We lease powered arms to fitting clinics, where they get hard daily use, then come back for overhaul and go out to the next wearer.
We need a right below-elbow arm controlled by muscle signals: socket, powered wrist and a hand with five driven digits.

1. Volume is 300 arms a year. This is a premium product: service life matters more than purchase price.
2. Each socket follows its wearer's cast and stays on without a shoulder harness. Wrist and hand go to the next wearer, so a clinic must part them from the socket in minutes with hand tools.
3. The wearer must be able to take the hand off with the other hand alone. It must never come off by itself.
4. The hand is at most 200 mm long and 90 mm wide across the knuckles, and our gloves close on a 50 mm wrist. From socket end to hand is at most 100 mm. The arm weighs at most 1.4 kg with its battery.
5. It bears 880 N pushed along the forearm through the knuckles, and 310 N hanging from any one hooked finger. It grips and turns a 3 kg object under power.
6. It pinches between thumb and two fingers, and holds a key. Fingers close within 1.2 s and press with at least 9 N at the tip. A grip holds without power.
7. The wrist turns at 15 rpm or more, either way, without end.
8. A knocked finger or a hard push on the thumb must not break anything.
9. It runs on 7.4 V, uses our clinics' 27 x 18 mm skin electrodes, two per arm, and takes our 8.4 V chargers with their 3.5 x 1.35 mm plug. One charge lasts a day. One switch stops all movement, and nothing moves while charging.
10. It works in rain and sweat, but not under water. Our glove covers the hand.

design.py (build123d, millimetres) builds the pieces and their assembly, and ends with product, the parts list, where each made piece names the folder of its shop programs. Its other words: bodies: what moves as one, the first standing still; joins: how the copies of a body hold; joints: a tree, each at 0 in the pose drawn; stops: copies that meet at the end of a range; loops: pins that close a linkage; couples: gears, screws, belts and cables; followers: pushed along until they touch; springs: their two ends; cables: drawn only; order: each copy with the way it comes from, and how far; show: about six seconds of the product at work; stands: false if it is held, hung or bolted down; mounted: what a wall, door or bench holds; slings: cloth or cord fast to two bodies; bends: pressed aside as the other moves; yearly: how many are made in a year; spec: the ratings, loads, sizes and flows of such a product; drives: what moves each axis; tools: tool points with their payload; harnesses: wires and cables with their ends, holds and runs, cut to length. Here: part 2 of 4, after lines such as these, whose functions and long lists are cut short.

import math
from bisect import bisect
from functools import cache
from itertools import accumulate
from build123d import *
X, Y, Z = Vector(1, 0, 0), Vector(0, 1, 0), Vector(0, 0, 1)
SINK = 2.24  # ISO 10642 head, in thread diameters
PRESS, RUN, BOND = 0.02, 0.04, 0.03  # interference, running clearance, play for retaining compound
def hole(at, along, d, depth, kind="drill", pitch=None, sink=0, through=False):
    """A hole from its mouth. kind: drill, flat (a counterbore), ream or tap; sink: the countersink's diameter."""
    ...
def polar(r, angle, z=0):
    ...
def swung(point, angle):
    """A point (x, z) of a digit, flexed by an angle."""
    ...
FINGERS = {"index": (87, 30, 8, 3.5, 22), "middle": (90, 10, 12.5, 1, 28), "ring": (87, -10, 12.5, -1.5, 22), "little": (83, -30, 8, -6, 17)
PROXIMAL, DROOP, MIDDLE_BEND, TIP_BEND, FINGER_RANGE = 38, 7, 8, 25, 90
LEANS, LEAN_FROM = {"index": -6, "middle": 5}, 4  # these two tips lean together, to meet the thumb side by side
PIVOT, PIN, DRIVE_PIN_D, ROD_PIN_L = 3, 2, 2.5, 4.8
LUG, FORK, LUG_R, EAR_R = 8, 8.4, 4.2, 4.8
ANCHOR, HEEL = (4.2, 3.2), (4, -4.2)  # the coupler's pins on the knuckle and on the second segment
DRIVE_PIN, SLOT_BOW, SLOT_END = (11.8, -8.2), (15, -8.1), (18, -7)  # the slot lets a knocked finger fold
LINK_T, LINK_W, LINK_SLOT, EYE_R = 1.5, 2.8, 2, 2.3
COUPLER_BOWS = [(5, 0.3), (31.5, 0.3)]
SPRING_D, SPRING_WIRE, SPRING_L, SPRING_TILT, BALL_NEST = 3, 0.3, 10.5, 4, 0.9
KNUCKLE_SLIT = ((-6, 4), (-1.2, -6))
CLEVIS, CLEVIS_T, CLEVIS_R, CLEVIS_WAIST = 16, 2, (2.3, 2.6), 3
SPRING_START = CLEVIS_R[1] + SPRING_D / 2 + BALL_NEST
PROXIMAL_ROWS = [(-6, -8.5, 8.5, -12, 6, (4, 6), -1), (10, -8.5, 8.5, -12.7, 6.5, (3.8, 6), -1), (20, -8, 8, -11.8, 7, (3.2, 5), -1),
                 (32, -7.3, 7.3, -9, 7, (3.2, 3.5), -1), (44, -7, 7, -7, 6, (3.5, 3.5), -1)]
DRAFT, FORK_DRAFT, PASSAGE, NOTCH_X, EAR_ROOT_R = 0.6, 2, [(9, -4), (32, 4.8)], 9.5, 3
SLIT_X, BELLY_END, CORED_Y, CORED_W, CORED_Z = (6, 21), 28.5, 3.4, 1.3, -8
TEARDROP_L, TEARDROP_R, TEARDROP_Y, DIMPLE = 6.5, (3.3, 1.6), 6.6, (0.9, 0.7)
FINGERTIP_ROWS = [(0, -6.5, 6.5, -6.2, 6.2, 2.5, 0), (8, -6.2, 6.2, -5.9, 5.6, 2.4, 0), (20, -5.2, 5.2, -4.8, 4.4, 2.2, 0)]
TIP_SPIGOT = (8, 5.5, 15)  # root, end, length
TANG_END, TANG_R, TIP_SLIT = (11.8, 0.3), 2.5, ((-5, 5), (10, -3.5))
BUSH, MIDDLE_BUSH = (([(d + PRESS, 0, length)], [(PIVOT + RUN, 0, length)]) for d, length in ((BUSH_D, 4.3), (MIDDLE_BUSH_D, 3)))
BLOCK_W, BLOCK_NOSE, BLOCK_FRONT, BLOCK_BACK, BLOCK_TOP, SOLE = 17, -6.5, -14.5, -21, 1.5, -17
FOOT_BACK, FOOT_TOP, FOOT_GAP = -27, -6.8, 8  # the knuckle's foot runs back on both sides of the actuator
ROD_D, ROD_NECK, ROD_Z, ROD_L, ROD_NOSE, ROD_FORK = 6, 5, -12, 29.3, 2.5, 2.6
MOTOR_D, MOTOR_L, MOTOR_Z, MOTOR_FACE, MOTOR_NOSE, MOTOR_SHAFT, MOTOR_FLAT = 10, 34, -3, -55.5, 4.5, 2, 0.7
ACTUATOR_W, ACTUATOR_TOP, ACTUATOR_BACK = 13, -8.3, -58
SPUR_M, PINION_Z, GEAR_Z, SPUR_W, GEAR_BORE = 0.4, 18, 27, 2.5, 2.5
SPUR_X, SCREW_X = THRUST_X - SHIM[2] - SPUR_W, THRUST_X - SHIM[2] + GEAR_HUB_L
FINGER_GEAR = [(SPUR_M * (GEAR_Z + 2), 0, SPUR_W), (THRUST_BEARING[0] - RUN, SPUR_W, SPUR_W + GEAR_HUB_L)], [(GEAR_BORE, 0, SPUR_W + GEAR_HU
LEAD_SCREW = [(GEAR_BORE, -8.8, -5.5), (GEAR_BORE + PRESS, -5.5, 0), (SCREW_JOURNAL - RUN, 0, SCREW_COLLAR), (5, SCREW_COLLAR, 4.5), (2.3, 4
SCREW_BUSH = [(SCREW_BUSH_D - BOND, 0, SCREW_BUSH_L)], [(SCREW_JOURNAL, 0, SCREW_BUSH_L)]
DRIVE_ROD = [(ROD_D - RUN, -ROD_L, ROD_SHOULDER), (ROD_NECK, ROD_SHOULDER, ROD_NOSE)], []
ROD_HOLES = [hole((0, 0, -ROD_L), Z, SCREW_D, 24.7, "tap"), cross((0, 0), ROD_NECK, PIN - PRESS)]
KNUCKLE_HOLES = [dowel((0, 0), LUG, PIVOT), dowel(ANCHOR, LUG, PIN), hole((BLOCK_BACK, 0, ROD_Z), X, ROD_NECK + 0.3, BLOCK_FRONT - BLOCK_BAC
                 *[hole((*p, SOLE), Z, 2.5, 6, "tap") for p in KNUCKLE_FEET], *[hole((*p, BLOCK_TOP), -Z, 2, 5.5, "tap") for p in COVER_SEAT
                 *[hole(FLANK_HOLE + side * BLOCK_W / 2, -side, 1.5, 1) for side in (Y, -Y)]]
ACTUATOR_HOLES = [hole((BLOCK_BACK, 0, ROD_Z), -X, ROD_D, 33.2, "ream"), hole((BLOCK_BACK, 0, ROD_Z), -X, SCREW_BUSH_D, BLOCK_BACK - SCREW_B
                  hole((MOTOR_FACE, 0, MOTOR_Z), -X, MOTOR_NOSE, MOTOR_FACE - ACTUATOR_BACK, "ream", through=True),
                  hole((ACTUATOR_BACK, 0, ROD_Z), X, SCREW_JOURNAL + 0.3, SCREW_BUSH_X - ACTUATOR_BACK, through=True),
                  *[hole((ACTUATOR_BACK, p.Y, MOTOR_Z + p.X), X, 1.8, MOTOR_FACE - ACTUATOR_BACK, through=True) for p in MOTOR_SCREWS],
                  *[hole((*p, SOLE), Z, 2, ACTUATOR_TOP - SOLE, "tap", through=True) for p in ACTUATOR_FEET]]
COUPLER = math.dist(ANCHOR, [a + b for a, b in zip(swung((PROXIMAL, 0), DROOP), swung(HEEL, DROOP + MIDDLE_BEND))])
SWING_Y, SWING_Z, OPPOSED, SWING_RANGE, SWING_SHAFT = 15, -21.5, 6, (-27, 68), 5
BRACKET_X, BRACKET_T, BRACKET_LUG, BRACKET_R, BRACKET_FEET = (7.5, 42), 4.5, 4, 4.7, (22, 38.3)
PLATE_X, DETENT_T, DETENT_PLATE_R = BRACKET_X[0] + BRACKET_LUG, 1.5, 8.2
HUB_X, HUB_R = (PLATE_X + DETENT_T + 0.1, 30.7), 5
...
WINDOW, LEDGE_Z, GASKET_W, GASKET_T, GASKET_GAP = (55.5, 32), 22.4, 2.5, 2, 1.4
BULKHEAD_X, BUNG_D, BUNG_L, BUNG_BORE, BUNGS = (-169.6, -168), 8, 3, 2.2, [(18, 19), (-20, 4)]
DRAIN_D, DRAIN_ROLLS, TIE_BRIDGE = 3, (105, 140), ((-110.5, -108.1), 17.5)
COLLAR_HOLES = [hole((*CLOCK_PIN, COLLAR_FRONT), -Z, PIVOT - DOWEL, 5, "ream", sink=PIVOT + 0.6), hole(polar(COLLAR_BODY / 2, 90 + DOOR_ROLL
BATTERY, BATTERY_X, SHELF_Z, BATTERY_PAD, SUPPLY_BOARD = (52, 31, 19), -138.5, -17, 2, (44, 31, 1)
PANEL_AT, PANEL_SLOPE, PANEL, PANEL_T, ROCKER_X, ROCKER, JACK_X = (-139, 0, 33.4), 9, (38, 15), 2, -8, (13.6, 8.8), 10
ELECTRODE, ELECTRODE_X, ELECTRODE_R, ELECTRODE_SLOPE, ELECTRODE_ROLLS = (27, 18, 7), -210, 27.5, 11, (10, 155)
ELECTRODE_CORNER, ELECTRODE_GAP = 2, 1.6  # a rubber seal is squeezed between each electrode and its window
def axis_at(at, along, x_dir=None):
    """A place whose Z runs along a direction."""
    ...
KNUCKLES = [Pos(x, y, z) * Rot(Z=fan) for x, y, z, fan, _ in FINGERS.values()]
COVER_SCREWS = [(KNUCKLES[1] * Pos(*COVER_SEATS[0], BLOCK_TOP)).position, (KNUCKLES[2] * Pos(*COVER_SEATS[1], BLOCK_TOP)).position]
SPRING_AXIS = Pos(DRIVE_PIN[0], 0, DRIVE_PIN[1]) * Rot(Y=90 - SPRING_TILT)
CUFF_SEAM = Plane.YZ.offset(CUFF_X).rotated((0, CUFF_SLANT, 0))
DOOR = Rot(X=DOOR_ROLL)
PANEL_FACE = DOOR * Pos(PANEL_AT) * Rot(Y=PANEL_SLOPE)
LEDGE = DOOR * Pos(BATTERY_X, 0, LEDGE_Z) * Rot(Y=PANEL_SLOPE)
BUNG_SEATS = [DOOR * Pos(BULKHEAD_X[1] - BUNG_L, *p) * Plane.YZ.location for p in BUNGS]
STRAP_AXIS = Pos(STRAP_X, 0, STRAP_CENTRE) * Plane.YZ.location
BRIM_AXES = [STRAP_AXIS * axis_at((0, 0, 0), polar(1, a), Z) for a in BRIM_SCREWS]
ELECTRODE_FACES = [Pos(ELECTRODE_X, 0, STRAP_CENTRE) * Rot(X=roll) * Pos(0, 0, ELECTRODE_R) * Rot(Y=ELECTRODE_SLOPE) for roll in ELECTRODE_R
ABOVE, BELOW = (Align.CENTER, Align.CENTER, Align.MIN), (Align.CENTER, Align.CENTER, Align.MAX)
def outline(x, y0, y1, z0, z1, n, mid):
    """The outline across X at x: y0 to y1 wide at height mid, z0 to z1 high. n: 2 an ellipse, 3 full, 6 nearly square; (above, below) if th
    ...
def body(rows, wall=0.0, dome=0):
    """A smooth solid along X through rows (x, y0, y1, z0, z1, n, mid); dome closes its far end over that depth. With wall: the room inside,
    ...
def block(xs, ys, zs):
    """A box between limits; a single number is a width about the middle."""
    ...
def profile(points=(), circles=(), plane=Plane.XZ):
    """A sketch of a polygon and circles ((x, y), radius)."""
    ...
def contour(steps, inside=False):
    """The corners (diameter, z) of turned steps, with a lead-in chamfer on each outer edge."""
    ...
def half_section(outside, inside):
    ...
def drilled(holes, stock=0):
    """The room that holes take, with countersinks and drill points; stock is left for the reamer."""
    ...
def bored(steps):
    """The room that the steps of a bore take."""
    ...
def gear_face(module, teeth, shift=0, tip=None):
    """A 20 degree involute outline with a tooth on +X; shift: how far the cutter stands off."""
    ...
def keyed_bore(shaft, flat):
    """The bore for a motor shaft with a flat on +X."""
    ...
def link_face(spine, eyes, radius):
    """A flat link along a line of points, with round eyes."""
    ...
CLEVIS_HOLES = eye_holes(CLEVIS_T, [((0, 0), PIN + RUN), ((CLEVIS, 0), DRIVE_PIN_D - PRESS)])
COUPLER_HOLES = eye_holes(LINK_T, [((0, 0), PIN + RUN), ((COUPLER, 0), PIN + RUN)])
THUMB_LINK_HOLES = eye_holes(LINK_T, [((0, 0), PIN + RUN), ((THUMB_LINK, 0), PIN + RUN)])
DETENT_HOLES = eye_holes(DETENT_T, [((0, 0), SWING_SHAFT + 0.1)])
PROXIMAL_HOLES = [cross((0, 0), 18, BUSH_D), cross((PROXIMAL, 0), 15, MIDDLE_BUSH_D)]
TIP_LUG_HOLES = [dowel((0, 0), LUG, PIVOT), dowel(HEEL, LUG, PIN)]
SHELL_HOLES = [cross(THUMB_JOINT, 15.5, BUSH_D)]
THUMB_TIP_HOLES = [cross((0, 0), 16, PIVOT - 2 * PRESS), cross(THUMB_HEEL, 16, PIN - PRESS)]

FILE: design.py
# Fingers

def make_knuckle():
    side = [(FOOT_BACK, SOLE), (BLOCK_FRONT, SOLE), (BLOCK_FRONT, -6.5), (BLOCK_NOSE, -6.5), (BLOCK_NOSE, BLOCK_TOP), (BLOCK_BACK, BLOCK_TOP), (BLOCK_BACK, FOOT_TOP), (FOOT_BACK, FOOT_TOP)]
    with BuildPart() as knuckle:
        extrude(profile(side), BLOCK_W / 2, both=True)
        for (x, z), radius in ((side[2], 3.2), (side[6], 1.6)):
            fillet(knuckle.edges().filter_by(Axis.Y).sort_by_distance((x, 0, z))[0], radius)
        add(block((FOOT_BACK, BLOCK_BACK), FOOT_GAP, (SOLE, 0)), mode=Mode.SUBTRACT)
        extrude(profile([(BLOCK_NOSE, -6.5), (1.2, -4), (3.4, -2.3), (6.1, 1.9), (3.5, 5.4), (-1.3, 3.9), (BLOCK_NOSE, BLOCK_TOP)], [((0, 0), LUG_R), (ANCHOR, 2.4)]), LUG / 2, both=True)
        extrude(profile([*KNUCKLE_SLIT, (10, -6), (10, 9), (-6, 9)]), LINK_SLOT / 2, both=True, mode=Mode.SUBTRACT)
        add(drilled(KNUCKLE_HOLES), mode=Mode.SUBTRACT)
    return knuckle.part


def make_actuator_body():
    nose = FOOT_GAP / 2 - 0.1
    edge = [(BLOCK_BACK, nose), (FOOT_BACK - 0.5, nose), (-35, ACTUATOR_W / 2), (-43, ACTUATOR_W / 2), (-49, MOTOR_D / 2), (ACTUATOR_BACK, MOTOR_D / 2)]
    with BuildPart() as actuator:
        extrude(profile(edge + [(x, -y) for x, y in edge[::-1]], plane=Plane.XY.offset(SOLE)), ACTUATOR_TOP - SOLE)
        add(block((ACTUATOR_BACK, MOTOR_FACE), MOTOR_D, (SOLE, MOTOR_Z + MOTOR_D / 2)))
        add(drilled(ACTUATOR_HOLES), mode=Mode.SUBTRACT)
    return actuator.part


def make_screw_bush():
    with BuildPart() as bush:
        revolve(half_section(*SCREW_BUSH), Axis.Z)
    return bush.part


def make_lead_screw():
    with BuildPart() as screw:
        revolve(half_section(*LEAD_SCREW), Axis.Z)
    return screw.part


def make_drive_rod():
    with BuildPart() as rod:
        revolve(half_section(*DRIVE_ROD), Axis.Z)
        add(block(2 * ROD_D, CLEVIS_T + 0.1, (-ROD_FORK, ROD_NOSE)), mode=Mode.SUBTRACT)
        add(drilled(ROD_HOLES), mode=Mode.SUBTRACT)
    return rod.part


def make_finger_pinion():
    with BuildPart() as pinion:
        extrude(gear_face(SPUR_M, PINION_Z), SPUR_W)
        extrude(keyed_bore(MOTOR_SHAFT, MOTOR_FLAT), SPUR_W, mode=Mode.SUBTRACT)
    return pinion.part


def make_finger_gear():
    hub, _, end = FINGER_GEAR[0][1]
    with BuildPart() as gear:
        extrude(gear_face(SPUR_M, GEAR_Z), SPUR_W)
        revolve(half_section([(hub, 0, end)], []), Axis.Z)
        Hole(GEAR_BORE / 2)
    return gear.part


def make_clevis_link():
    with BuildPart() as link:
        with BuildSketch():
            with BuildLine():
                for x, radius, side in zip((0, CLEVIS), CLEVIS_R, (-1, 1)):
                    ThreePointArc((x, radius), (x + side * radius, 0), (x, -radius))
                    ThreePointArc((0, side * CLEVIS_R[0]), (CLEVIS / 2, side * CLEVIS_WAIST / 2), (CLEVIS, side * CLEVIS_R[1]))
            make_face()
        extrude(amount=CLEVIS_T, dir=Z)
        add(drilled(CLEVIS_HOLES), mode=Mode.SUBTRACT)
    return link.part


def make_coupler():
    with BuildPart() as link:
        extrude(link_face([(0, 0), *COUPLER_BOWS, (COUPLER, 0)], [(0, 0), (COUPLER, 0)], EYE_R), LINK_T)
        add(drilled(COUPLER_HOLES), mode=Mode.SUBTRACT)
    return link.part


def make_return_spring():
    return make_tube(SPRING_D, SPRING_D - 2 * SPRING_WIRE, SPRING_L)


def make_pivot_bush():
    with BuildPart() as bush:
        revolve(half_section(*BUSH), Axis.Z)
    return bush.part


def make_middle_bush():
    with BuildPart() as bush:
        revolve(half_section(*MIDDLE_BUSH), Axis.Z)
    return bush.part


def blade(root, tip, y, width, floor):
    """The room of a mould's blade along X, which widens from its tip."""
    half = width / 2 + abs(root - tip) * math.tan(math.radians(DRAFT))
    return Solid.extrude(profile([(tip, y - width / 2), (tip, y + width / 2), (root, y + half), (root, y - half)], plane=Plane.XY).face(), Z * floor)


def proximal_hollows():
    """The rear fork, with the link's slit and the spring's bore, and the front fork. They meet on the diagonal of the coupler's passage."""
    floor, roof = (Vector(x, 0, z) for x, z in PASSAGE)
    diagonal = Plane(floor, Y, (roof - floor).cross(Y))
    with BuildPart() as rear:
        extrude(profile([*PASSAGE, (NOTCH_X, 5.6), (NOTCH_X, 10), (-6, 10), (-6, -9), (7.5, -9)]), FORK / 2, both=True)
        draft(rear.faces().filter_by(Axis.Y), -diagonal, FORK_DRAFT)
        with Locations((NOTCH_X, 0, 0)):
            Cylinder(FORK / 2 - 0.1, 10, align=ABOVE)
        add(blade(*SLIT_X, 0, CLEVIS_T + 0.4, -14))
        with Locations(SPRING_AXIS * Pos(0, 0, SPRING_START + SPRING_L)):
            Cylinder(SPRING_D / 2 + 0.15, 21, align=BELOW)
    with BuildPart() as front:
        extrude(profile([*PASSAGE, (roof.X, 10), (45, 10), (45, -14), (BELLY_END, -14), (BELLY_END, -4.9)]), FORK / 2, both=True)
        draft(front.faces().filter_by(Axis.Y), diagonal, FORK_DRAFT)
        add([blade(roof.X, SLIT_X[1], y, CORED_W, CORED_Z) for y in (CORED_Y, -CORED_Y)])
    return rear.part, front.part


def proximal_moulding():
    flank = [(0, -EAR_R), (7.8, -EAR_R), (7.8, -13), (24, -13), (BELLY_END, -9.5), (30, -6.8), (PROXIMAL - 2, -3.6), (PROXIMAL + 1, 4), (33, 5), (32, 9), (9, 9), (0, EAR_R)]
    (head, tail), tail_x = TEARDROP_R, PROXIMAL - TEARDROP_L
    with BuildPart() as moulding:
        add(body(PROXIMAL_ROWS))
        with BuildSketch(Plane.XZ) as cheek:
            add(profile(flank, [((0, 0), EAR_R), ((PROXIMAL, 0), LUG_R)], Plane.XY))
            fillet(cheek.vertices().sort_by_distance(flank[1])[0], EAR_ROOT_R)
        extrude(amount=BLOCK_W, both=True, taper=DRAFT, mode=Mode.INTERSECT)
        add(proximal_hollows(), mode=Mode.SUBTRACT)
        with BuildSketch(Plane.XZ):
            SlotArc(Edge.make_three_point_arc(DRIVE_PIN, SLOT_BOW, SLOT_END), DRIVE_PIN_D + 0.2)
        extrude(amount=BLOCK_W, both=True, mode=Mode.SUBTRACT)
        for side in (1, -1):
            drop = profile([(PROXIMAL, head), (tail_x, tail), (tail_x, -tail), (PROXIMAL, -head)], [((PROXIMAL, 0), head), ((tail_x, 0), tail)], Plane.XZ.offset(side * TEARDROP_Y))
            extrude(drop, 2 * side, mode=Mode.SUBTRACT)
            extrude(profile(circles=[((tail_x, 0), DIMPLE[0])], plane=Plane.XZ.offset(side * TEARDROP_Y)), -DIMPLE[1] * side, mode=Mode.SUBTRACT)
    return moulding.part


def make_proximal():
    with BuildPart() as segment:
        add(proximal_moulding())
        add(drilled(PROXIMAL_HOLES, PRESS), mode=Mode.SUBTRACT)
    return segment.part


def tang_face(play=0):
    x, z = TANG_END
    return profile([(0, 3.8 + play), (x, z + TANG_R + play), (x, z - TANG_R - play), (0, -4.6 - play)], [(TANG_END, TANG_R + play)])


def make_tip_lug():
    with BuildPart() as lug:
        extrude(tang_face(), LUG / 2, both=True)
        extrude(profile([(0.8, 4.7), (6.5, 2.6), (10.5, -2), (5.4, -6.4), (3, -6.7), (-2, -4.3)], [((0, 0), EAR_R), (HEEL, 2.7)]), LUG / 2, both=True)
        extrude(profile([*TIP_SLIT, (10, -9), (-5, -9)]), LINK_SLOT / 2, both=True, mode=Mode.SUBTRACT)
        add(drilled(TIP_LUG_HOLES), mode=Mode.SUBTRACT)
    return lug.part


def leant(finger, x):
    """How far a finger's second segment stands aside at x."""
    return max(x - LEAN_FROM, 0) * math.tan(math.radians(LEANS.get(finger, 0)))


def tip_seat(finger):
    length = FINGERS[finger][4]
    return Pos(length, leant(finger, length), 0) * Rot(Z=LEANS.get(finger, 0)) * Rot(Y=TIP_BEND)


def make_distal(finger):
    length, tip = FINGERS[finger][4], tip_seat(finger)
    rows = [(1.5, 7, -6.5, 6, 3), (length / 2, 6.8, -6.5, 6.2, 2.7), (length + 4, 6.5, -5.4, 5.6, 2.5)]
    with BuildPart() as segment:
        add(body([(x, leant(finger, x) - half, leant(finger, x) + half, *rest, 0) for x, half, *rest in rows]))
        extrude(profile([(0, 0), (5.2, 0), (9.5, -3), (13.5, -8), (0, -8)], [((0, 0), LUG_R + 0.5)]), BLOCK_W, both=True, mode=Mode.SUBTRACT)
        add(tip * block((0, 20), 20, 30), mode=Mode.SUBTRACT)
        extrude(tang_face(0.2), FORK / 2, both=True, mode=Mode.SUBTRACT)
        extrude(profile([(0, 5.3), (7, 2.7), (11, -2), (4, -8), (0, -8)]), FORK / 2, both=True, mode=Mode.SUBTRACT)
        with Locations(tip * Plane.YZ.location):
            Cone(TIP_SPIGOT[0] / 2, TIP_SPIGOT[1] / 2, TIP_SPIGOT[2], align=ABOVE)
    return segment.part


def make_index_distal():
    return make_distal("index")


def make_medium_distal():
    return make_distal("ring")


def make_long_distal():
    return make_distal("middle")


def make_short_distal():
    return make_distal("little")


def fingertip_skin():
    return body(FINGERTIP_ROWS, dome=5.5)


def fingertip_socket():
    return Solid.make_cone(TIP_SPIGOT[0] / 2 + 0.05, TIP_SPIGOT[1] / 2 + 0.05, TIP_SPIGOT[2] + 0.2, Plane.YZ)


def make_fingertip():
    with BuildPart() as tip:
        add(fingertip_skin())
        add(fingertip_socket(), mode=Mode.SUBTRACT)
    return tip.part


# Thumb

def make_thumb_bracket():
    wide, narrow = BRACKET_Y
    with BuildPart() as bracket:
        with BuildSketch(Plane.YZ.offset(BRACKET_X[0])) as quadrant:
            Polygon((narrow, HUB_R), (wide, HUB_R), (wide, wide), (0.5, wide), (narrow, -3), align=None)
            fillet(quadrant.vertices().sort_by_distance((wide, wide))[0], -wide)
        extrude(amount=BRACKET_LUG)
        add(block(BRACKET_X, BRACKET_Y, (HUB_R, HUB_R + BRACKET_T)))
        add(block((FRONT_LUG, FRONT_LUG + BRACKET_LUG), 2 * BRACKET_R, (-BRACKET_R, HUB_R)))
        add(drilled(BRACKET_HOLES), mode=Mode.SUBTRACT)
    return bracket.part


def make_detent_spring():
    return make_tube(DETENT_BALL, DETENT_BALL - 2 * DETENT_WIRE, DETENT_SPRING_L)


def make_detent_plate():  # its flat lies on the bracket, which keeps it from turning
    with BuildPart() as plate:
        with BuildSketch():
            Circle(DETENT_PLATE_R)
            split(bisect_by=Plane.XZ.offset(RUN - HUB_R))
            for angle in DETENTS:
                SlotCenterPoint(*(polar(r, DETENT_ANGLE + OPPOSED + angle) for r in (DETENT_PLATE_R, DETENT_R - 0.2)), NOTCH_W, mode=Mode.SUBTRACT)
        extrude(amount=DETENT_T)
        add(drilled(DETENT_HOLES), mode=Mode.SUBTRACT)
    return plate.part


def make_swing_bolt():
    top = SWING_BOLT[0][-1][2]
    with BuildPart() as bolt:
        revolve(half_section(*SWING_BOLT), Axis.Z)
        add(block(2 * BOLT_HEAD, 1, (top - 1.2, top)), mode=Mode.SUBTRACT)
    return bolt.part


def make_thumb_carrier():
    # each flat of the hub lies on the bracket at one end of the swing
    first, last = (90 - OPPOSED - angle for angle in SWING_RANGE)
    r = HUB_R - RUN
    stops = [polar(r, first) + polar(3.5, first + 90), polar(r, first), Vector(), polar(r, last), polar(r, last) + polar(3.3, last - 90)]
    ear = [(-HUB_R, -7), *[(p.X, p.Y) for p in (DETENT_AT + polar(DETENT_EAR, 220), DETENT_AT + polar(DETENT_EAR, 115))]]
    x, (ax, az) = THUMB_PIVOT[0], THUMB_ANCHOR
    lands = [on_carrier(*swung(p, angle)) for angle, land in zip(THUMB_RANGE, STOP_LANDS) for p in sorted([(0, CHEEK_R), *[(reach, FRAME_Z[0]) for reach in land]])]
    with BuildPart() as carrier:
        extrude(profile([*[(p.X, p.Y) for p in stops], (HUB_R, -5), (HUB_R, -25), (-HUB_R, -25), *ear], [((0, 0), HUB_R - 0.1), ((DETENT_AT.X, DETENT_AT.Y), DETENT_EAR)], Plane.YZ), 40)
        flank = [(HUB_X[0], 6), (HUB_X[0], -5.2), *lands, (ax + 1.2, az - 2.2), (ax + 2, az + 1.6), (x + CHEEK_R, -7.5), (HUB_X[1], -4.8), (HUB_X[1], 6)]
        extrude(profile(flank, [(THUMB_PIVOT, CHEEK_R), (THUMB_ANCHOR, 2.6)]), 10, both=True, mode=Mode.INTERSECT)
        add(block((0, 40), WHEEL_SLIT, (-25, CARRIER_SLIT)), mode=Mode.SUBTRACT)
        add(drilled(CARRIER_HOLES), mode=Mode.SUBTRACT)
    return carrier.part


def throat(z):
    """How far the wheel's teeth stand further out at z from its middle, as they follow the worm."""
    return math.hypot(WORM_D / 2, z) - WORM_D / 2


def cone_radius(z):
    """The radius of the wheel's two seats, and of the cones in them, at z from its middle."""
    return CONE_WAIST / 2 + z * math.tan(math.radians(CONE_ANGLE))


def make_worm_wheel():
    twist = math.degrees(math.tan(math.radians(LEAD_ANGLE)) / (WORM_M * WHEEL_Z / 2))
    levels = (-WHEEL_W / 2, 0, WHEEL_W / 2)
    with BuildPart() as wheel:
        loft([Pos(0, 0, z) * Rot(Z=z * twist) * gear_face(WORM_M, WHEEL_Z, throat(z), WHEEL_RIM / 2) for z in levels])
        Torus(WORM_Z, THROAT_R, mode=Mode.SUBTRACT)
        revolve(profile([(0, levels[0]), *[(cone_radius(abs(z)), z) for z in levels], (0, levels[-1])]), Axis.Z, mode=Mode.SUBTRACT)
    return wheel.part


def make_clutch_cone():
    bore = [(d / 2, z) for d, z in contour([(CONE_SCREW_D, *CONE_Z)], True)]
    with BuildPart() as cone:
        revolve(profile([*[(cone_radius(z), z) for z in CONE_Z], *bore[::-1]]), Axis.Z)
        add(drilled(CONE_HOLES), mode=Mode.SUBTRACT)
    return cone.part


def make_cone_screw():
    with BuildPart() as screw:
        revolve(half_section(*CONE_SCREW), Axis.Z)
        add(drilled(CONE_SCREW_HOLES), mode=Mode.SUBTRACT)
    return screw.part


def make_worm():
    root, depth = WORM_D / 2 - 1.25 * WORM_M, 2.5 * WORM_M
    mouth = WORM_ROOT / 2 + depth * math.tan(math.radians(20))
    gap = profile([(root, -WORM_ROOT / 2), (root + depth, -mouth), (root + depth, mouth), (root, WORM_ROOT / 2)])
    turn = Solid.sweep(gap.face(), Wire([Edge.make_helix(WORM_LEAD, WORM_LEAD, WORM_D / 2)]), is_frenet=True)
    with BuildPart() as worm:
        revolve(half_section(*WORM), Axis.Z)
        for k in range(-3, 3):
            add(Pos(0, 0, k * WORM_LEAD) * turn, mode=Mode.SUBTRACT)
        extrude(keyed_bore(MOTOR_SHAFT, MOTOR_FLAT), WORM_ENDS[1], both=True, mode=Mode.SUBTRACT)
        add(drilled([WORM_RELIEF]), mode=Mode.SUBTRACT)
    return worm.part


def make_worm_bush():
    with BuildPart() as bush:
        revolve(half_section(*WORM_BUSH), Axis.Z)
    return bush.part


def make_worm_plug():
    with BuildPart() as plug:
        revolve(half_section(*WORM_PLUG), Axis.Z)
        add(drilled(WORM_PLUG_HOLES), mode=Mode.SUBTRACT)
    return plug.part

def make_thumb_frame():
    (back, front), (low, top) = FRAME_X, FRAME_Z
    side = [(back, low), (-7.5, low), (-4.4, -1.8), (3.4, -3.3), (13, low), (front, low), (front, top), (7.8, top), (5.5, top + 0.6), (back, top + 0.6)]
    with BuildPart() as frame:
        extrude(profile(side, [((0, 0), EAR_R)]), FRAME_W / 2, both=True)
        add(block(FRAME_X, 2 * HUB_R + 0.2, (-6, low)), mode=Mode.SUBTRACT)
        with BuildSketch(Plane.XY.offset(low)):
            RectangleRounded(*WHEEL_WELL[:2], 1.6)
        extrude(amount=WHEEL_WELL[2], mode=Mode.SUBTRACT)
        add(drilled(FRAME_HOLES), mode=Mode.SUBTRACT)
    return frame.part


def make_thumb_shell():
    x, z = THUMB_JOINT
    ear_x, ear_z = SHELL_SCREW_AT[1]
    motor_end = FRAME_WALL[1] + THUMB_MOTOR_L + MOTOR_GAP
    flank = [(8, 27), (8, 17), (ear_x - 2, ear_z + 3.4), (ear_x, ear_z - 3.9), (5, 2), (15, 2), (19, -7), (55, -7), (55, 5), (x, z - 4), (x + 1, z + 4), (55, 20), (55, 27)]
    with BuildPart() as shell:
        add(body(SHELL_ROWS))
        extrude(profile(flank, [(THUMB_JOINT, 4.4), (SHELL_SCREW_AT[1], SHELL_EAR)]), 15, both=True, mode=Mode.INTERSECT)
        add(block((GAITER_NECK[0] - 0.1, GAITER_NECK[1] + 0.1), 40, 60) - body(SHELL_ROWS, NECK_GROOVE), mode=Mode.SUBTRACT)
        add(block(FRAME_X, FRAME_W + 0.1, (-7, FRAME_Z[1] + 0.05)), mode=Mode.SUBTRACT)
        with Locations(axis_at((0, 0, WORM_Z), X)):
            Cylinder(MOTOR_D / 2 + MOTOR_GAP, motor_end, align=ABOVE, mode=Mode.SUBTRACT)
            Cylinder(MOTOR_D / 2 + 1.4, LEAD_TIE + 3, align=ABOVE, mode=Mode.SUBTRACT)
        extrude(profile([(10, -7), (21, -7), (24, -0.5), (motor_end, 3), (motor_end, WORM_Z), (10, WORM_Z)]), MOTOR_D / 2 + 0.5, both=True, mode=Mode.SUBTRACT)  # room for the lead
        add(block((10, 70), LINK_SLOT + 0.2, (-10, 5.5)), mode=Mode.SUBTRACT)
        add(block((x - 5, 70), THUMB_TONGUE + 0.4, 50), mode=Mode.SUBTRACT)
        for vent in VENTS:
            for side in (1, -1):
                with Locations(Pos(vent, 0, WORM_Z - (vent - VENTS[0]) / 7) * Rot(X=side * VENT_ROLL) * Pos(0, 0, 9)):
                    Box(1.6, 16, 6, align=ABOVE, mode=Mode.SUBTRACT)
        add(drilled([hole(at + side * 0.2, -side, 2.2, 4, sink=SINK * 2 + 0.4, through=True) for at, side in SHELL_SCREWS]), mode=Mode.SUBTRACT)
        add(drilled(SHELL_HOLES, PRESS), mode=Mode.SUBTRACT)
    return shell.part


def thumb_tip_skin():
    return body(THUMB_TIP_ROWS, dome=11)


def thumb_pad_room():
    return Solid.extrude(profile([(PAD_X, PAD_Z), (40, PAD_Z), (40, -16), (PAD_X + 1, -16)], plane=Plane.XZ.offset(12)).face(), Y * 24)


def thumb_pad_key(play=0):
    return Solid.make_cone(4 + play, 3 + play, 2.8 + play, Plane((19, 0, PAD_Z), z_dir=-Z))


def make_thumb_tip():
    with BuildPart() as tip:
        add(thumb_tip_skin())
        add(thumb_pad_room(), mode=Mode.SUBTRACT)
        add(thumb_pad_key())
        extrude(profile(circles=[(THUMB_HEEL, HEEL_BOSS[0])]), HEEL_BOSS[1], both=True)
        with Locations(*[Pos(x, 0, PAD_Z) * Rot(X=side * 35) * Pos(0, 0, 8.4) for x in TIP_NOTCHES for side in (1, -1)]):
            Box(1.2, 12, 4, align=ABOVE, mode=Mode.SUBTRACT)
        extrude(profile(circles=[((0, 0), 4.9), TIP_EYE]), 10, both=True, mode=Mode.SUBTRACT)
        for side in (1, -1):
            with BuildSketch(Plane.XZ.offset(side * NAIL_GROOVE_Y)):
                SlotCenterPoint(*NAIL_GROOVE)
            extrude(amount=4 * side, mode=Mode.SUBTRACT)
        extrude(profile([(0, 3.6), (8, 2.4), (8, -5), (0, -3.6)], [((0, 0), 4)]), THUMB_TONGUE / 2, both=True)
        add(block((0, THUMB_HEEL[0] + 2.9), LINK_SLOT, (-15, -5.2)), mode=Mode.SUBTRACT)
        add(drilled(THUMB_TIP_HOLES, PRESS), mode=Mode.SUBTRACT)
    return tip.part


def make_thumb_pad():
    with BuildPart() as pad:
        add(thumb_tip_skin())
        add(thumb_pad_room(), mode=Mode.INTERSECT)
        add(thumb_pad_key(0.05), mode=Mode.SUBTRACT)
    return pad.part


def make_thumb_link():
    ends = [(0, 0), (THUMB_LINK, 0)]
    with BuildPart() as link:
        extrude(link_face(ends, ends, EYE_R), LINK_T)
        add(drilled(THUMB_LINK_HOLES), mode=Mode.SUBTRACT)
    return link.part


SWING_AT = Pos(0, SWING_Y, SWING_Z) * Rot(X=OPPOSED)
THUMB_AT = SWING_AT * Pos(THUMB_PIVOT[0], 0, THUMB_PIVOT[1]) * Rot(Y=THUMB_ANGLE) * Rot(X=180)


def gaiter_loft(rings, wall):
    """A solid in the hand's frame through rings (back, front, half width, rib, pleat)."""
    wires = []
    for back, front, half, rib, pleat in rings:
        across, deep, wide = (front - back).normalized(), ((front - back).length + rib) / 2 - wall, half + rib - wall
        section = outline(0, -wide - pleat + max(wall, 0) / 2, wide, -deep, deep, 2.6, 0)
        wires.append(SWING_AT * Plane((back + front - across * rib) / 2, x_dir=Y.cross(across), z_dir=across).location * section)
    return Solid.make_loft(wires, ruled=True)


GAITER_STATIONS = [(Vector(b[0], shift, b[1]), Vector(f[0], shift, f[1]), half) for b, f, half, shift in GAITER]


@cache
def gaiter_skin(wall=0.0):
    """The gaiter's body: a bulb on the palm, then folds along the thumb."""
    rings = []
    for k, (a, b) in enumerate(zip(GAITER_STATIONS, GAITER_STATIONS[1:])):
        count, rib, pleat = (0, 0, 0) if k == 0 else (1, 0, GAITER_PLEATS[0]) if k < 4 else (2, GAITER_RIB, GAITER_PLEATS[1])
        folds = [((n + t) / count, rib * high, pleat * high) for n in range(count) for t, high in GAITER_FOLD] or [(0, 0, 0), (0.98, 0, 0)]
        rings += [(*(p + (q - p) * t for p, q in zip(a, b)), *fold) for t, *fold in folds]
    back, front, half = GAITER_STATIONS[-1]
    past = Y.cross((front - back).normalized()) * (0.5 if wall else 0)
    return gaiter_loft(rings + [(back + past, front + past, half, GAITER_RIM, 0)], wall)


@cache
def gaiter_root(over):
    """The gaiter's outline where it enters the hand, wider by a margin; at the wrist the margin is narrower."""
    return gaiter_loft([(*station, 0, 0) for station in GAITER_STATIONS[:2]], -over) & block((FLANGE_BACK + (FLANGE_W - over) * 0.8, 60), 120, 120)


def index_gear_room(gap):
    return KNUCKLES[0] * Solid.make_cylinder(FINGER_GEAR[0][0][0] / 2 + gap, SPUR_W + 2 * gap, Plane((SPUR_X - gap, 0, ROD_Z), z_dir=X))


def gaiter_outside():
    return gaiter_skin() + (gaiter_root(FLANGE_W) & hand_skin(FLANGE_DEPTH))


def make_gaiter():
    neck = THUMB_AT * (block((GAITER_NECK[0], 50), 40, 60) - block(120, 2 * LINK_SLOT, (-30, 0)))
    with BuildPart() as gaiter:
        add(gaiter_outside())
        add(hand_skin(FLANGE_DEPTH + FLANGE_T + ROOT_BEAD[1]), mode=Mode.SUBTRACT)
        add(hand_skin(FLANGE_DEPTH + FLANGE_T) & gaiter_root(FLANGE_W - ROOT_BEAD[0]), mode=Mode.SUBTRACT)
        add([gaiter_skin(GAITER_WALL) - neck, index_gear_room(1.2)], mode=Mode.SUBTRACT)
        add(THUMB_AT * body(SHELL_ROWS, NECK_GROOVE + SQUEEZE), mode=Mode.SUBTRACT)
    return gaiter.part


def gaiter_seat():
    """The opening and the rebate that the gaiter's root takes in the palm cover and the cuff."""
    return [gaiter_root(0.1), gaiter_root(FLANGE_W + 0.3) & hand_skin(FLANGE_DEPTH + SQUEEZE)]


def make_gaiter_frame():
    floor, step, top = GAITER_FRAME_Z
    with BuildPart() as frame:
        add(gaiter_root(FLANGE_W - ROOT_BEAD[0] - 0.1) & hand_skin(FLANGE_DEPTH + FLANGE_T))
        add(block((CHASSIS_BACK + 0.1, 60), 120, (-40, top)), mode=Mode.INTERSECT)
        add(gaiter_root(-0.5) & block(120, 120, (-40, floor)), mode=Mode.SUBTRACT)
        extrude(profile([(0, -40), *[(x - 0.3, y + 0.2) for x, y in CHASSIS_EDGE], (80, -40)], plane=Plane.XY.offset(CHASSIS_Z[0])), 10, mode=Mode.SUBTRACT)
        add(block((FINGERS["index"][0] + SPUR_X - 3, 60), 120, (step, 0)), mode=Mode.SUBTRACT)  # clears the index finger's drive
        add(Pos(0, SWING_Y, 0) * block(*[(a - 0.2, b + 0.2) for a, b in (BRACKET_X, BRACKET_Y)], 120), mode=Mode.SUBTRACT)
        with BuildSketch(Plane((*LEAD_SLOT, 0))):
            SlotOverall(*LEAD_SLOT_SIZE)
        extrude(amount=-30, mode=Mode.SUBTRACT)
    return frame.part


# Palm

@cache
def hand_skin(wall=0.0):
    return body(HAND_ROWS, wall)


def behind_knuckles(setback):
    """The hand in plan, up to the arc of the knuckles."""
    front = [(x - setback, y) for x, y in COVER_FRONT]
    with BuildPart() as plan:
        with BuildSketch():
            with BuildLine():
                Spline(*front)
                Polyline(front[-1], (-5, front[-1][1]), (-5, front[0][1]), front[0])
            make_face()
        extrude(amount=30, both=True)
    return plan.part


def cover_shell(setback, side):
    """The skin above (1) or below (-1) the covers' split, hollow, with a lip that goes under the cuff."""
    seam = CUFF_SEAM.location
    with BuildPart() as shell:
        add(hand_skin() & behind_knuckles(setback))
        if side > 0:
            add((hand_skin(-BEAD_H) & behind_knuckles(setback)) - behind_knuckles(BEAD_W))
        add(seam * block(120, 120, (-40, -LIP)), mode=Mode.SUBTRACT)
        add(seam * block(120, 120, (-10, 0)) - hand_skin(COVER_WALL + 0.2), mode=Mode.SUBTRACT)
        add(hand_skin(COVER_WALL + 0.2 + LIP_WALL) & seam * block(120, 120, (-5, 5)), mode=Mode.SUBTRACT)
        add((hand_skin(COVER_WALL) & behind_knuckles(setback + COVER_WALL + 0.7)) - seam * block(120, 120, (-40, 2)), mode=Mode.SUBTRACT)
        extrude(profile([*[(x, z + side * SEAM / 2) for x, z in COVER_SPLIT], (95, -40 * side), (0, -40 * side)]), 50, both=True, mode=Mode.SUBTRACT)
        for k, place in enumerate(KNUCKLES):
            across, floor = (-20 if k == 3 else -10.8, 20 if k == 0 else 10.8), CHASSIS_Z[0] - SEAM - place.position.Z
            add(place * block(((BLOCK_BACK if side > 0 else FOOT_BACK) - SEAM, 20), across, (floor, BLOCK_TOP + SEAM)) + place * block((BLOCK_NOSE - 0.5, 20), FORK, (0, LUG_R)), mode=Mode.SUBTRACT)
        add(index_gear_room(0.6), mode=Mode.SUBTRACT)
    return shell.part


def make_back_cover():
    with BuildPart() as cover:
        add(cover_shell(0, 1))
        with BuildPart(mode=Mode.SUBTRACT):
            extrude(profile([*[(x, z - 1) for x, z in COVER_SPLIT[1:3]], *[(x, z + REBATE_W) for x, z in COVER_SPLIT[2:0:-1]]]), 50, both=True)
            add(behind_knuckles(BEAD_W - 0.1) - behind_knuckles(BEAD_W + BEAD_GROOVE))
            add(hand_skin(REBATE_T), mode=Mode.SUBTRACT)
        with Locations(*[place * Rot(X=90) for place in KNUCKLES]):
            Cylinder(EAR_R + EAR_ROOM, BLOCK_W + 2 * EAR_ROOM, mode=Mode.SUBTRACT)
        for seat in COVER_SCREWS:
            add(Solid.make_cylinder(3.4, 12, Plane(seat)) & hand_skin(COVER_WALL / 2))
            add(drilled([hole(seat, Z, 2.4, 12, through=True), hole((seat.X, seat.Y, COVER_SCREW_Z), Z, 4.2, 6, "flat")]), mode=Mode.SUBTRACT)
        with BuildSketch(Plane((SWITCH_X, 0, SWITCH_Z))):
            Ellipse(SWITCH_OVAL[0] + 1.5, SWITCH_OVAL[1] + 1.5)
        extrude(amount=-1.2)
        with BuildSketch(Plane((SWITCH_X, 0, SWITCH_Z))):
            Ellipse(SWITCH_OVAL[0] + SEAM, SWITCH_OVAL[1] + SEAM)
        extrude(amount=3, mode=Mode.SUBTRACT)
        with Locations((SWITCH_X, 0, SWITCH_Z)):
            Cylinder(5, 6, mode=Mode.SUBTRACT)
    return cover.part


def make_palm_cover():
    with BuildPart() as cover:
        add(cover_shell(9, -1))
        with BuildPart(mode=Mode.SUBTRACT):
            extrude(profile(PALM_REBATE), 50, both=True)
            add(hand_skin(REBATE_T), mode=Mode.SUBTRACT)
        for room in gaiter_seat():
            add(room, mode=Mode.SUBTRACT)
        add(block((58, 80), 2 * CHASSIS_EDGE[-1][1] - 0.1, (CHASSIS_Z[0] - 0.1, 0)), mode=Mode.SUBTRACT)  # clears the chassis
        for x, y in PALM_SCREWS:
            add(Solid.make_cylinder(4, 12, Plane((x, y, CHASSIS_Z[0]), z_dir=-Z)) & hand_skin(COVER_WALL / 2))
            add(drilled([hole((x, y, CHASSIS_Z[0]), -Z, 2.9, 10, through=True), hole((x, y, PALM_SCREW_Z), -Z, 5.2, 8, "flat")]), mode=Mode.SUBTRACT)
    return cover.part


def make_cuff():
    with BuildPart() as cuff:
        add(hand_skin() & CUFF_SEAM.location * block(120, 120, (-40, 0)))
        add(hand_skin(COVER_WALL), mode=Mode.SUBTRACT)
        add(CUFF_SEAM.location * block(120, 120, (-0.6, 1)) - hand_skin(0.5), mode=Mode.SUBTRACT)
        for room in gaiter_seat():
            add(room, mode=Mode.SUBTRACT)
    return cuff.part


def make_switch_pad():
    with BuildPart() as pad:
        with BuildSketch():
            Ellipse(*SWITCH_OVAL)
        extrude(amount=1.2)
        with Locations((0, 0, 1.2)):
            Cone(4.5, 3.5, 0.6, align=ABOVE)
        Cone(1.4, 1.8, 3.7, align=BELOW)  # stem on to the board's switch
    return pad.part


def make_chassis():
    low, top = CHASSIS_Z
    with BuildPart() as chassis:
        extrude(profile(CHASSIS_EDGE + [(x, -y) for x, y in CHASSIS_EDGE[::-1]], plane=Plane.XY.offset(low)), top - low)
        for side in (1, -1):
            add(block((CHASSIS_BACK, CHASSIS_BACK + 6), (6.3 * side, 13 * side), (low, POST_TOP)))
        for place in (KNUCKLES[0], KNUCKLES[3]):
            add(place * block((FOOT_BACK, BLOCK_FRONT), 18.6, (low - place.position.Z, SOLE)))
        for place, side in zip(KNUCKLES, (1, 0, 0, -1)):
            add(place * block((BLOCK_FRONT, 20), 21, 60), mode=Mode.SUBTRACT)
            add(place * block((FOOT_BACK - 0.05, 0), (-8.7 * side, 20 * side) if side else 21, (SOLE, 0)), mode=Mode.SUBTRACT)
            add(place * block((SPUR_X - 0.5, 0), (-(ACTUATOR_W / 2 + 0.05) * side, 20 * side) if side else ACTUATOR_W + 0.1, (SOLE, 0)), mode=Mode.SUBTRACT)
            add(place * block((SPUR_X - 0.5, ACTUATOR_BACK + 0.2), 10, (SOLE - GEAR_WELL, 0)), mode=Mode.SUBTRACT)
            if side:
                with Locations(place * Pos(FOOT_BACK + 0.6, -8.1 * side, SOLE)):
                    Cylinder(1.7, 10, align=ABOVE, mode=Mode.SUBTRACT)
        with BuildSketch(Plane((*LEAD_SLOT, low))):
            SlotOverall(*LEAD_SLOT_SIZE)
        extrude(amount=top - low, mode=Mode.SUBTRACT)
        add(drilled(CHASSIS_HOLES), mode=Mode.SUBTRACT)
    return chassis.part


def make_lead_grommet():
    length, width = LEAD_SLOT_SIZE
    with BuildPart() as grommet:
        for over, height in ((1.6, 0.8), (-0.1, CHASSIS_Z[0] - CHASSIS_Z[1] - 0.3)):
            with BuildSketch():
                SlotOverall(length + over, width + over)
            extrude(amount=height)
        add(drilled([hole(Z * height, Z, LEAD_CLIP, 10, sink=2 * LEAD_CLIP, through=True)]), mode=Mode.SUBTRACT)
        add(block(LEAD_SLIT, (0, width), 20), mode=Mode.SUBTRACT)  # it is clipped on to the lead once the plug has passed the chassis
    return grommet.part


def make_hand_board():
    with BuildPart() as board:
        extrude(profile(HAND_BOARD, plane=Plane.XY), BOARD_T)
        with Locations(*BOARD_POSTS):
            Hole(1.1)
    return board.part


# Wrist

def make_base_ring():
    with BuildPart() as ring:
        revolve(half_section(BASE_RING[0], []), Axis.Z)
        Hole(PLATE_THREAD / 2)
    return ring.part


def make_wrist_plate():
    with BuildPart() as plate:
        revolve(half_section(*WRIST_PLATE), Axis.Z)
        add(drilled(WRIST_PLATE_HOLES), mode=Mode.SUBTRACT)
    return plate.part


def make_wrist_stub():
    with BuildPart() as stub:
        revolve(half_section(*STUB), Axis.Z)
        with Locations((0, 0, BALL_Z)):
            Torus(TRACK_D / 2 + TRACK_R, TRACK_R, mode=Mode.SUBTRACT)
        add(drilled(STUB_HOLES), mode=Mode.SUBTRACT)
    return stub.part


def make_ball_sleeve():
    with BuildPart() as sleeve:
        revolve(half_section(*SLEEVE), Axis.Z)
        with Locations((0, 0, SLEEVE_Z[1])), PolarLocations(FLUTE_R, KEYS, -RING_TURN):
            Hole(FLUTE_D / 2, FLUTE_DEPTH)
        add(drilled(SLEEVE_HOLES), mode=Mode.SUBTRACT)
    return sleeve.part


def make_spring_seat():
    with BuildPart() as seat:
        revolve(half_section(*SPRING_SEAT), Axis.Z)
    return seat.part


def make_coupling_ring():
    with BuildPart() as ring:
        revolve(half_section(*COUPLING_RING), Axis.Z)
        add(drilled(COUPLING_RING_HOLES), mode=Mode.SUBTRACT)
    return ring.part


def make_grip_key():
    span = (RING_Z[0] + 0.3, RING_Z[1] - 0.3)
    with BuildPart() as key:
        revolve(half_section([(RING_D + 4, *span)], []), Axis.Z)
        Hole(RING_D / 2 + 0.05)
        add(block((0, RING_D), KEY_W, span), mode=Mode.INTERSECT)
        with Locations(*[axis_at((RING_D / 2 + 1, 0, z), -X) for z in KEY_PEGS]):
            Cylinder(1.15, 2.8, align=ABOVE)
    return key.part


def make_spindle():
    with BuildPart() as spindle:
        revolve(half_section(*SPINDLE), Axis.Z)
        with BuildSketch(Plane(polar(DOG_FLOOR, DOG_SLOT_ANGLE), x_dir=Z, z_dir=polar(1, DOG_SLOT_ANGLE))):
            for a, b in zip(DOG_PATH, DOG_PATH[1:]):
                SlotCenterPoint((Vector(a) + Vector(b)) / 2, b, DOG_SLOT[1])
        extrude(amount=5, mode=Mode.SUBTRACT)
        for turn in (0, 180):
            add(Rot(Z=DOG_SLOT_ANGLE + turn) * block((CLUTCH_FLATS / 2, CLUTCH_HUB), CLUTCH_HUB, (TEETH_Z[0], FLATS_END)), mode=Mode.SUBTRACT)
        add(drilled(SPINDLE_HOLES), mode=Mode.SUBTRACT)
    return spindle.part


def make_bearing_carrier():
    with BuildPart() as carrier:
        revolve(half_section(*BEARING_CARRIER), Axis.Z)
        add(drilled(BEARING_CARRIER_HOLES), mode=Mode.SUBTRACT)
    return carrier.part


def make_bearing_cap():
    with BuildPart() as cap:
        revolve(half_section(BEARING_CAP[0], []), Axis.Z)
        add(bored(BEARING_CAP[1]), mode=Mode.SUBTRACT)
    return cap.part


def make_bearing_nut():
    with BuildPart() as nut:
        revolve(half_section(BEARING_NUT[0], []), Axis.Z)
        with Locations((0, 0, NUT_Z)):
            Hole(WRIST_BEARING[0] / 2)
        add(drilled(BEARING_NUT_HOLES), mode=Mode.SUBTRACT)
    return nut.part


def make_pinion_bush():
    with BuildPart() as bush:
        revolve(half_section(*PINION_BUSH), Axis.Z)
    return bush.part


def make_wrist_gear():
    with BuildPart() as gear:
        extrude(Pos(0, 0, TEETH_Z[0]) * gear_face(WRIST_M, WRIST_GEAR_Z), TEETH_Z[1] - TEETH_Z[0])
        revolve(half_section([(CLUTCH_D, TEETH_Z[0], WEB_Z[1])], []), Axis.Z)
        add(bored(WRIST_GEAR[1]), mode=Mode.SUBTRACT)
    return gear.part


def make_clutch_plate():
    with BuildPart() as plate:
        Cylinder(CLUTCH_PLATE_D / 2, CLUTCH_PLATE_T, align=ABOVE)
        with BuildSketch():
            Circle(CLUTCH_HUB / 2 + 0.1)
            Rectangle(CLUTCH_FLATS + 0.15, CLUTCH_PLATE_D, mode=Mode.INTERSECT)
        extrude(amount=CLUTCH_PLATE_T, mode=Mode.SUBTRACT)
    return plate.part


def make_wrist_pinion():
    (journal, start, _), _, (_, _, end) = WRIST_PINION[0]
    with BuildPart() as pinion:
        revolve(half_section([(journal, start, end)], []), Axis.Z)
        extrude(Pos(0, 0, TEETH_Z[0]) * gear_face(WRIST_M, WRIST_PINION_Z), TEETH_Z[1] - TEETH_Z[0])
        extrude(keyed_bore(WRIST_SHAFT, WRIST_FLAT), start, mode=Mode.SUBTRACT)
    return pinion.part


def make_motor_plate():
    with BuildPart() as plate:
        for d, start, end in MOTOR_PLATE:
            with Locations((0, 0, start)):
                Cylinder(d / 2, end - start, align=ABOVE)
        add(drilled(MOTOR_PLATE_HOLES), mode=Mode.SUBTRACT)
    return plate.part


def make_wrist_board():
    with BuildPart() as board:
        with BuildSketch():
            Circle(WRIST_BOARD_D / 2)
            with Locations((-WRIST_CENTRES, 0)):
                RectangleRounded(32, WRIST_MOTOR_D + 2, 4, mode=Mode.SUBTRACT)
            with Locations(*WRIST_POSTS):
                Circle(1.1, mode=Mode.SUBTRACT)
        extrude(amount=WRIST_BOARD_T)
    return board.part

def make_rotator_housing():
    with BuildPart() as housing:
        revolve(half_section(*HOUSING), Axis.Z)
        for turn in (0, 180):  # the bayonet's flats
            add(Rot(Z=LEVER_ANGLE + LATCH_TURN + turn) * block((LATCH_FLATS / 2 - 0.15, PILOT), PILOT, (COLLAR_BACK, LEVER_Z)), mode=Mode.SUBTRACT)
        add(drilled(HOUSING_HOLES), mode=Mode.SUBTRACT)
    return housing.part


def wrap(radius, thickness, width, angle):
    """A strip bent round Z from +X."""
    with BuildPart() as strip:
        revolve(profile([(radius, 0), (radius + thickness, 0), (radius + thickness, width), (radius, width)]), Axis.Z, angle)
    return strip.part


BAND_WRAP = (HOUSING_D / 2 + 0.03, FILM, BAND_Z[1] - BAND_Z[0], 358)
LABEL_WRAP = (BAND_WRAP[0] + FILM + 0.03, FILM, LABEL[1], round(math.degrees(2 * LABEL[0] / WRIST_D)))
STRAP_WRAP = (STRAP_R, STRAP_T, STRAP_W, STRAP_SCREWS[0] - STRAP_SCREWS[1] + 2 * STRAP_LAP)


def make_band():
    return wrap(*BAND_WRAP)


def make_label():
    return wrap(*LABEL_WRAP)


# Socket

def make_collar():
    with BuildPart() as collar:
        revolve(half_section(*COLLAR), Axis.Z)
        with BuildSketch(Plane((0, 0, LEVER_Z), x_dir=Z, z_dir=polar(1, LEVER_ANGLE + LATCH_TURN / 2))):
            SlotOverall(COLLAR_SLOT, LEVER_SLOT, rotation=90)
        extrude(amount=COLLAR_D, mode=Mode.SUBTRACT)
        with BuildSketch(Plane.XY.offset(COLLAR_FRONT)):
            SlotCenterPoint(polar(sum(MARK[0]) / 2, MARK_ANGLE), polar(MARK[0][1], MARK_ANGLE), MARK[1])
        extrude(amount=-MARK[2], mode=Mode.SUBTRACT)
        add(drilled(COLLAR_HOLES), mode=Mode.SUBTRACT)
    return collar.part


def make_latch_ring():
    with BuildPart() as ring:
        revolve(half_section(*LATCH_RING), Axis.Z)
        with BuildSketch(Plane.XY.offset(LEVER_Z)):
            Circle(PILOT / 2 + 0.3)
            Rectangle(LATCH_FLATS, LATCH_D, mode=Mode.INTERSECT)
        extrude(amount=5, both=True, mode=Mode.SUBTRACT)
        add(drilled(LATCH_HOLES), mode=Mode.SUBTRACT)
    return ring.part


@cache
def socket_skin(wall=0.0):
    return body(SOCKET_ROWS, wall)


@cache
def liner_skin(wall=0.0):
    return body(LINER_ROWS, wall, LINER_DOME)


def beyond_trim(line):
    """What lies on the elbow's side of a trim line."""
    with BuildPart() as waste:
        with BuildSketch(Plane(Pos(0, 0, STRAP_CENTRE) * Rot(X=TRIM_ROLL))):
            with BuildLine():
                Spline(*line)
                Polyline(line[-1], (-330, line[-1][1]), (-330, line[0][1]), line[0])
            make_face()
        extrude(amount=60, both=True)
    return waste.part


def rounded(size, radius, over=0, place=Location()):
    """A rounded rectangle, wider all round by a margin."""
    with BuildSketch(Plane(place)) as sketch:
        RectangleRounded(size[0] + 2 * over, size[1] + 2 * over, radius + over)
    return sketch.sketch


def side_panel(thickness, roll):
    """The socket grown by a thickness within the door's outline, with a nose that thins out over the collar."""
    (back, front), root, clear = DOOR_X, SOCKET_FRONT + 0.2, COLLAR_D / 2 + 0.2
    crown = SOCKET_ROWS[-1][2] + thickness
    with BuildPart() as panel:
        add(socket_skin(-thickness) & block((back - 1, root), 120, 120))
        revolve(profile([(root, clear), (root, crown), (front, clear + 0.9), (front, clear)]), Axis.X)
        with Locations(axis_at((SOCKET_FRONT, 0, 0), X)):
            Cylinder(clear, 1, align=ABOVE, mode=Mode.SUBTRACT)
        extrude(rounded((front - back, DOOR_W), 9, place=Rot(X=roll) * Pos((back + front) / 2, 0, 0)), 60, mode=Mode.INTERSECT)
    return panel.part


def brim_holes():
    return [axis * drilled([hole(Z * (BRIM_SEAT - 3), Z, BRIM_D + 0.1, 14, through=True)])[0] for axis in BRIM_AXES]


def make_outer_socket():
    with BuildPart() as socket:
        add([socket_skin(), side_panel(STRIP_T, 180 - DOOR_ROLL)])
        with BuildPart(mode=Mode.SUBTRACT):
            add(socket_skin(SOCKET_WALL))
            add(block((COLLAR_BACK, 0), 80, 80), mode=Mode.SUBTRACT)
            add(block(BULKHEAD_X, 120, 120), mode=Mode.SUBTRACT)
            with Locations(*BUNG_SEATS):
                Cylinder(BUNG_D / 2 + 1.2, BUNG_L, align=ABOVE, mode=Mode.SUBTRACT)
            extrude(rounded(WINDOW, 2, GASKET_W + 1.6, LEDGE * Pos(0, 0, -2)), 20, mode=Mode.SUBTRACT)
            add(DOOR * block((BULKHEAD_X[1], BATTERY_X + BATTERY[0] / 2), 80, (SHELF_Z - 2, SHELF_Z)), mode=Mode.SUBTRACT)  # battery shelf
            add(DOOR * (block(TIE_BRIDGE[0], (TIE_BRIDGE[1], 40), 12) - block(TIE_BRIDGE[0], (TIE_BRIDGE[1] + 2.5, 40), 4)), mode=Mode.SUBTRACT)
            with Locations(DOOR * Pos(DOOR_SCREWS[1][0], 0, INSERT_Z - 4.8)):
                Cylinder(4.2, 12, align=ABOVE, mode=Mode.SUBTRACT)
            add([Pos(0, 0, STRAP_CENTRE) * Rot(X=a - 90) * block(*DOME_RIB) - Pos(0.05, 0, 0) * liner_skin() for a in DOME_RIBS], mode=Mode.SUBTRACT)
        with Locations(axis_at((COLLAR_BACK - 0.2, 0, 0), X)):
            Cylinder(COLLAR_BODY / 2 + 0.25, 20, align=ABOVE, mode=Mode.SUBTRACT)
        add(STRAP_AXIS * Pos(0, 0, -STRAP_W / 2) * Rot(Z=STRAP_SCREWS[1] - STRAP_LAP) * wrap(STRAP_R - 2.5, 2.5, *STRAP_WRAP[2:]))
        with Locations(*[STRAP_AXIS * axis_at(polar(STRAP_R + STRAP_T, a), polar(1, a)) for a in BRIM_SCREWS[2:]]):
            Cylinder(BRIM_HEAD / 2 + 0.5, 4, align=BELOW)
        for axis in BRIM_AXES:
            with BuildSketch(Plane(axis * Pos(-15, 0, BRIM_BOSS_TOP + 0.05 - BRIM_BOSS_H))):
                SlotCenterToCenter(30, BRIM_BOSS_D + 2 * BRIM_BOSS_H + 0.4)
            extrude(amount=BRIM_BOSS_H, taper=45, mode=Mode.SUBTRACT)
        add([beyond_trim(SOCKET_TRIM), *brim_holes()], mode=Mode.SUBTRACT)
        extrude(rounded(WINDOW, 2, GASKET_W + 0.2, LEDGE), 20, mode=Mode.SUBTRACT)
        extrude(rounded(WINDOW, 2, 0, LEDGE), -2, mode=Mode.SUBTRACT)
        with Locations(*BUNG_SEATS):
            Cylinder(BUNG_D / 2, BUNG_L, align=ABOVE, mode=Mode.SUBTRACT)
        with Locations(*[Pos(BULKHEAD_X[0] - DRAIN_D / 2 - 0.1, 0, STRAP_CENTRE) * Rot(X=roll) * Pos(0, 0, 25) for roll in DRAIN_ROLLS]):
            Cylinder(DRAIN_D / 2, 15, align=ABOVE, mode=Mode.SUBTRACT)
        with BuildSketch(Plane((LEVER_Z, 0, 0), x_dir=X, z_dir=Y.rotate(Axis.X, LEVER_ANGLE + LATCH_TURN / 2))):
            SlotOverall(23, 6.5, rotation=90)
        extrude(amount=COLLAR_D, mode=Mode.SUBTRACT)
        for (x, z), d in zip(DOOR_SCREWS, (3.4, 4)):
            with Locations(DOOR * Pos(x, 0, z)):
                Cylinder(d / 2, 11, align=BELOW, mode=Mode.SUBTRACT)
    return socket.part


def make_inner_socket():
    with BuildPart() as liner:
        add(liner_skin())
        add([face * block(160, 90, (0, 30)) for face in ELECTRODE_FACES], mode=Mode.SUBTRACT)  # flats that bring the electrodes to the muscles
        with Locations(*[axis * Pos(0, 0, BRIM_BOSS_TOP) for axis in BRIM_AXES]):
            Cone(BRIM_BOSS_D / 2 + BRIM_BOSS_H, BRIM_BOSS_D / 2, BRIM_BOSS_H, align=BELOW)
            with Locations((0, 0, -BRIM_BOSS_H)):
                Cylinder(BRIM_BOSS_D / 2 + BRIM_BOSS_H, 4, align=BELOW)
        with BuildPart(mode=Mode.SUBTRACT):
            add(liner_skin(LINER_WALL))
            with Locations(*[Pos(CONDYLE_X, 0, STRAP_CENTRE) * Rot(X=TRIM_ROLL) * Pos(0, CONDYLE_Y, z + math.copysign(CONDYLE_R, z)) * Rot(Y=math.copysign(90, -z)) for z in CONDYLE_Z]):
                Sphere(CONDYLE_R, mode=Mode.SUBTRACT)
            add([face * block(170, 90, (-LINER_WALL, 30)) for face in ELECTRODE_FACES], mode=Mode.SUBTRACT)
        add([beyond_trim(LINER_TRIM), *brim_holes()], mode=Mode.SUBTRACT)
        recess, depth = BRIM_CAP[0] / 2 + 0.05, BRIM_SCREW_HEAD[1] + BRIM_CAP[1]
        with Locations(*[axis * Pos(0, 0, BRIM_SEAT - depth) for axis in BRIM_AXES]):
            Cylinder(recess, depth, align=ABOVE, mode=Mode.SUBTRACT)
            Cone(recess + 1.5, recess, 6, align=BELOW, mode=Mode.SUBTRACT)
        for face in ELECTRODE_FACES:
            extrude(rounded(ELECTRODE, ELECTRODE_CORNER, ELECTRODE_GAP, face), 4, both=True, mode=Mode.SUBTRACT)
    return liner.part


def make_brim_cap():
    with BuildPart() as cap:
        Cylinder(BRIM_CAP[0] / 2, BRIM_CAP[1], align=ABOVE)
    return cap.part


def make_electrode_seal():
    with BuildPart() as seal:
        extrude(rounded(ELECTRODE, ELECTRODE_CORNER, ELECTRODE_GAP + SQUEEZE), LINER_WALL)
        extrude(rounded(ELECTRODE, ELECTRODE_CORNER, -SQUEEZE), LINER_WALL, mode=Mode.SUBTRACT)
    return seal.part


def make_door_gasket():
    with BuildPart() as gasket:
        extrude(rounded(WINDOW, 2, GASKET_W), GASKET_T)
        extrude(rounded(WINDOW, 2), GASKET_T, mode=Mode.SUBTRACT)
    return gasket.part


def make_lead_bung():  # it is threaded on the lead before the plug's housing goes on
    return make_tube(BUNG_D + 4 * SQUEEZE, BUNG_BORE, BUNG_L)


def make_strap():
    with BuildPart() as strap:
        add(wrap(*STRAP_WRAP))
        add(drilled([hole(polar(STRAP_R - 1, a, STRAP_W / 2), polar(1, a), BRIM_D + 0.2, 4, through=True) for a in (STRAP_LAP, STRAP_WRAP[3] - STRAP_LAP)]), mode=Mode.SUBTRACT)
    return strap.part


def make_battery_pad():
    with BuildPart() as pad:
        with BuildSketch():
            RectangleRounded(*BATTERY[:2], 3)
        extrude(amount=BATTERY_PAD)
    return pad.part


def make_supply_board():
    with BuildPart() as board:
        with BuildSketch():
            RectangleRounded(*SUPPLY_BOARD[:2], 3)
        extrude(amount=SUPPLY_BOARD[2])
    return board.part


def make_battery_door():
    with BuildPart() as door:
        add(side_panel(DOOR_T, DOOR_ROLL))
        with BuildPart(mode=Mode.SUBTRACT):
            add(socket_skin(-0.05))
            rim = LEDGE * Pos(0, 0, GASKET_GAP)
            extrude(rounded(WINDOW, 2, GASKET_W - 0.1, rim) - rounded(WINDOW, 2, 0.1, rim), 20, mode=Mode.SUBTRACT)
        with BuildSketch(Plane(PANEL_FACE)):
            RectangleRounded(PANEL[0] + 4, PANEL[1] + 4, 4)
        extrude(amount=-PANEL_T)
        with BuildSketch(Plane(PANEL_FACE)):
            RectangleRounded(*PANEL, 2)
        extrude(amount=6, mode=Mode.SUBTRACT)
        with BuildSketch(Plane(PANEL_FACE)):
            with Locations((ROCKER_X, 0)):
                Rectangle(*ROCKER)
            with Locations((JACK_X, 0)):
                Circle(4.1)
        extrude(amount=-6, mode=Mode.SUBTRACT)
        for x, z in DOOR_SCREWS:
            with Locations(DOOR * Pos(x, 0, z)):
                Cylinder(1.7, 12, mode=Mode.SUBTRACT)
                Cylinder(3.1, 6, align=ABOVE, mode=Mode.SUBTRACT)
    return door.part


# Bought parts

def make_screw(head, d, length):
    """A cap, button, countersunk or pan head screw; its origin is where the head bears, or the top of a countersunk head."""
    r = d / 2
    crown = {"cap": [(0.93 * d, 0), (0.93 * d, d), (0, d)], "button": [(0.95 * d, 0), (0.95 * d, 0.1 * d), (0.75 * d, 0.36 * d), (0.4 * d, 0.55 * d), (0, 0.55 * d)],
             "pan": [(0.96 * d, 0), (0.96 * d, 0.4 * d), (0.6 * d, 0.8 * d), (0, 0.8 * d)], "sunk": [(SINK * r, 0), (0, 0)]}[head]
    with BuildPart() as screw:
        revolve(profile([(0, -length), (0.8 * r, -length), (r, 0.2 * r - length), (r, r - SINK * r if head == "sunk" else 0), *crown]), Axis.Z)
        with BuildSketch(Plane.XY.offset(crown[-1][1])):
            RegularPolygon(0.32 * d, 6, major_radius=False)
        extrude(amount=-0.4 * d, mode=Mode.SUBTRACT)
    return screw.part


def make_slotted_screw(size, head, slot):
    """Its origin is where the head bears. size: thread and length; head: diameter and height; slot: width and depth."""
    with BuildPart() as screw:
        revolve(half_section([(size[0], -size[1], 0), (head[0], 0, head[1])], []), Axis.Z)
        with Locations((0, 0, head[1])):
            Box(head[0] + 1, *slot, align=BELOW, mode=Mode.SUBTRACT)
    return screw.part


def make_turned(outside, inside=()):
    with BuildPart() as part:
        revolve(half_section(outside, inside), Axis.Z)
    return part.part


def make_pin(d, length):
    return make_turned([(d, 0, length)])
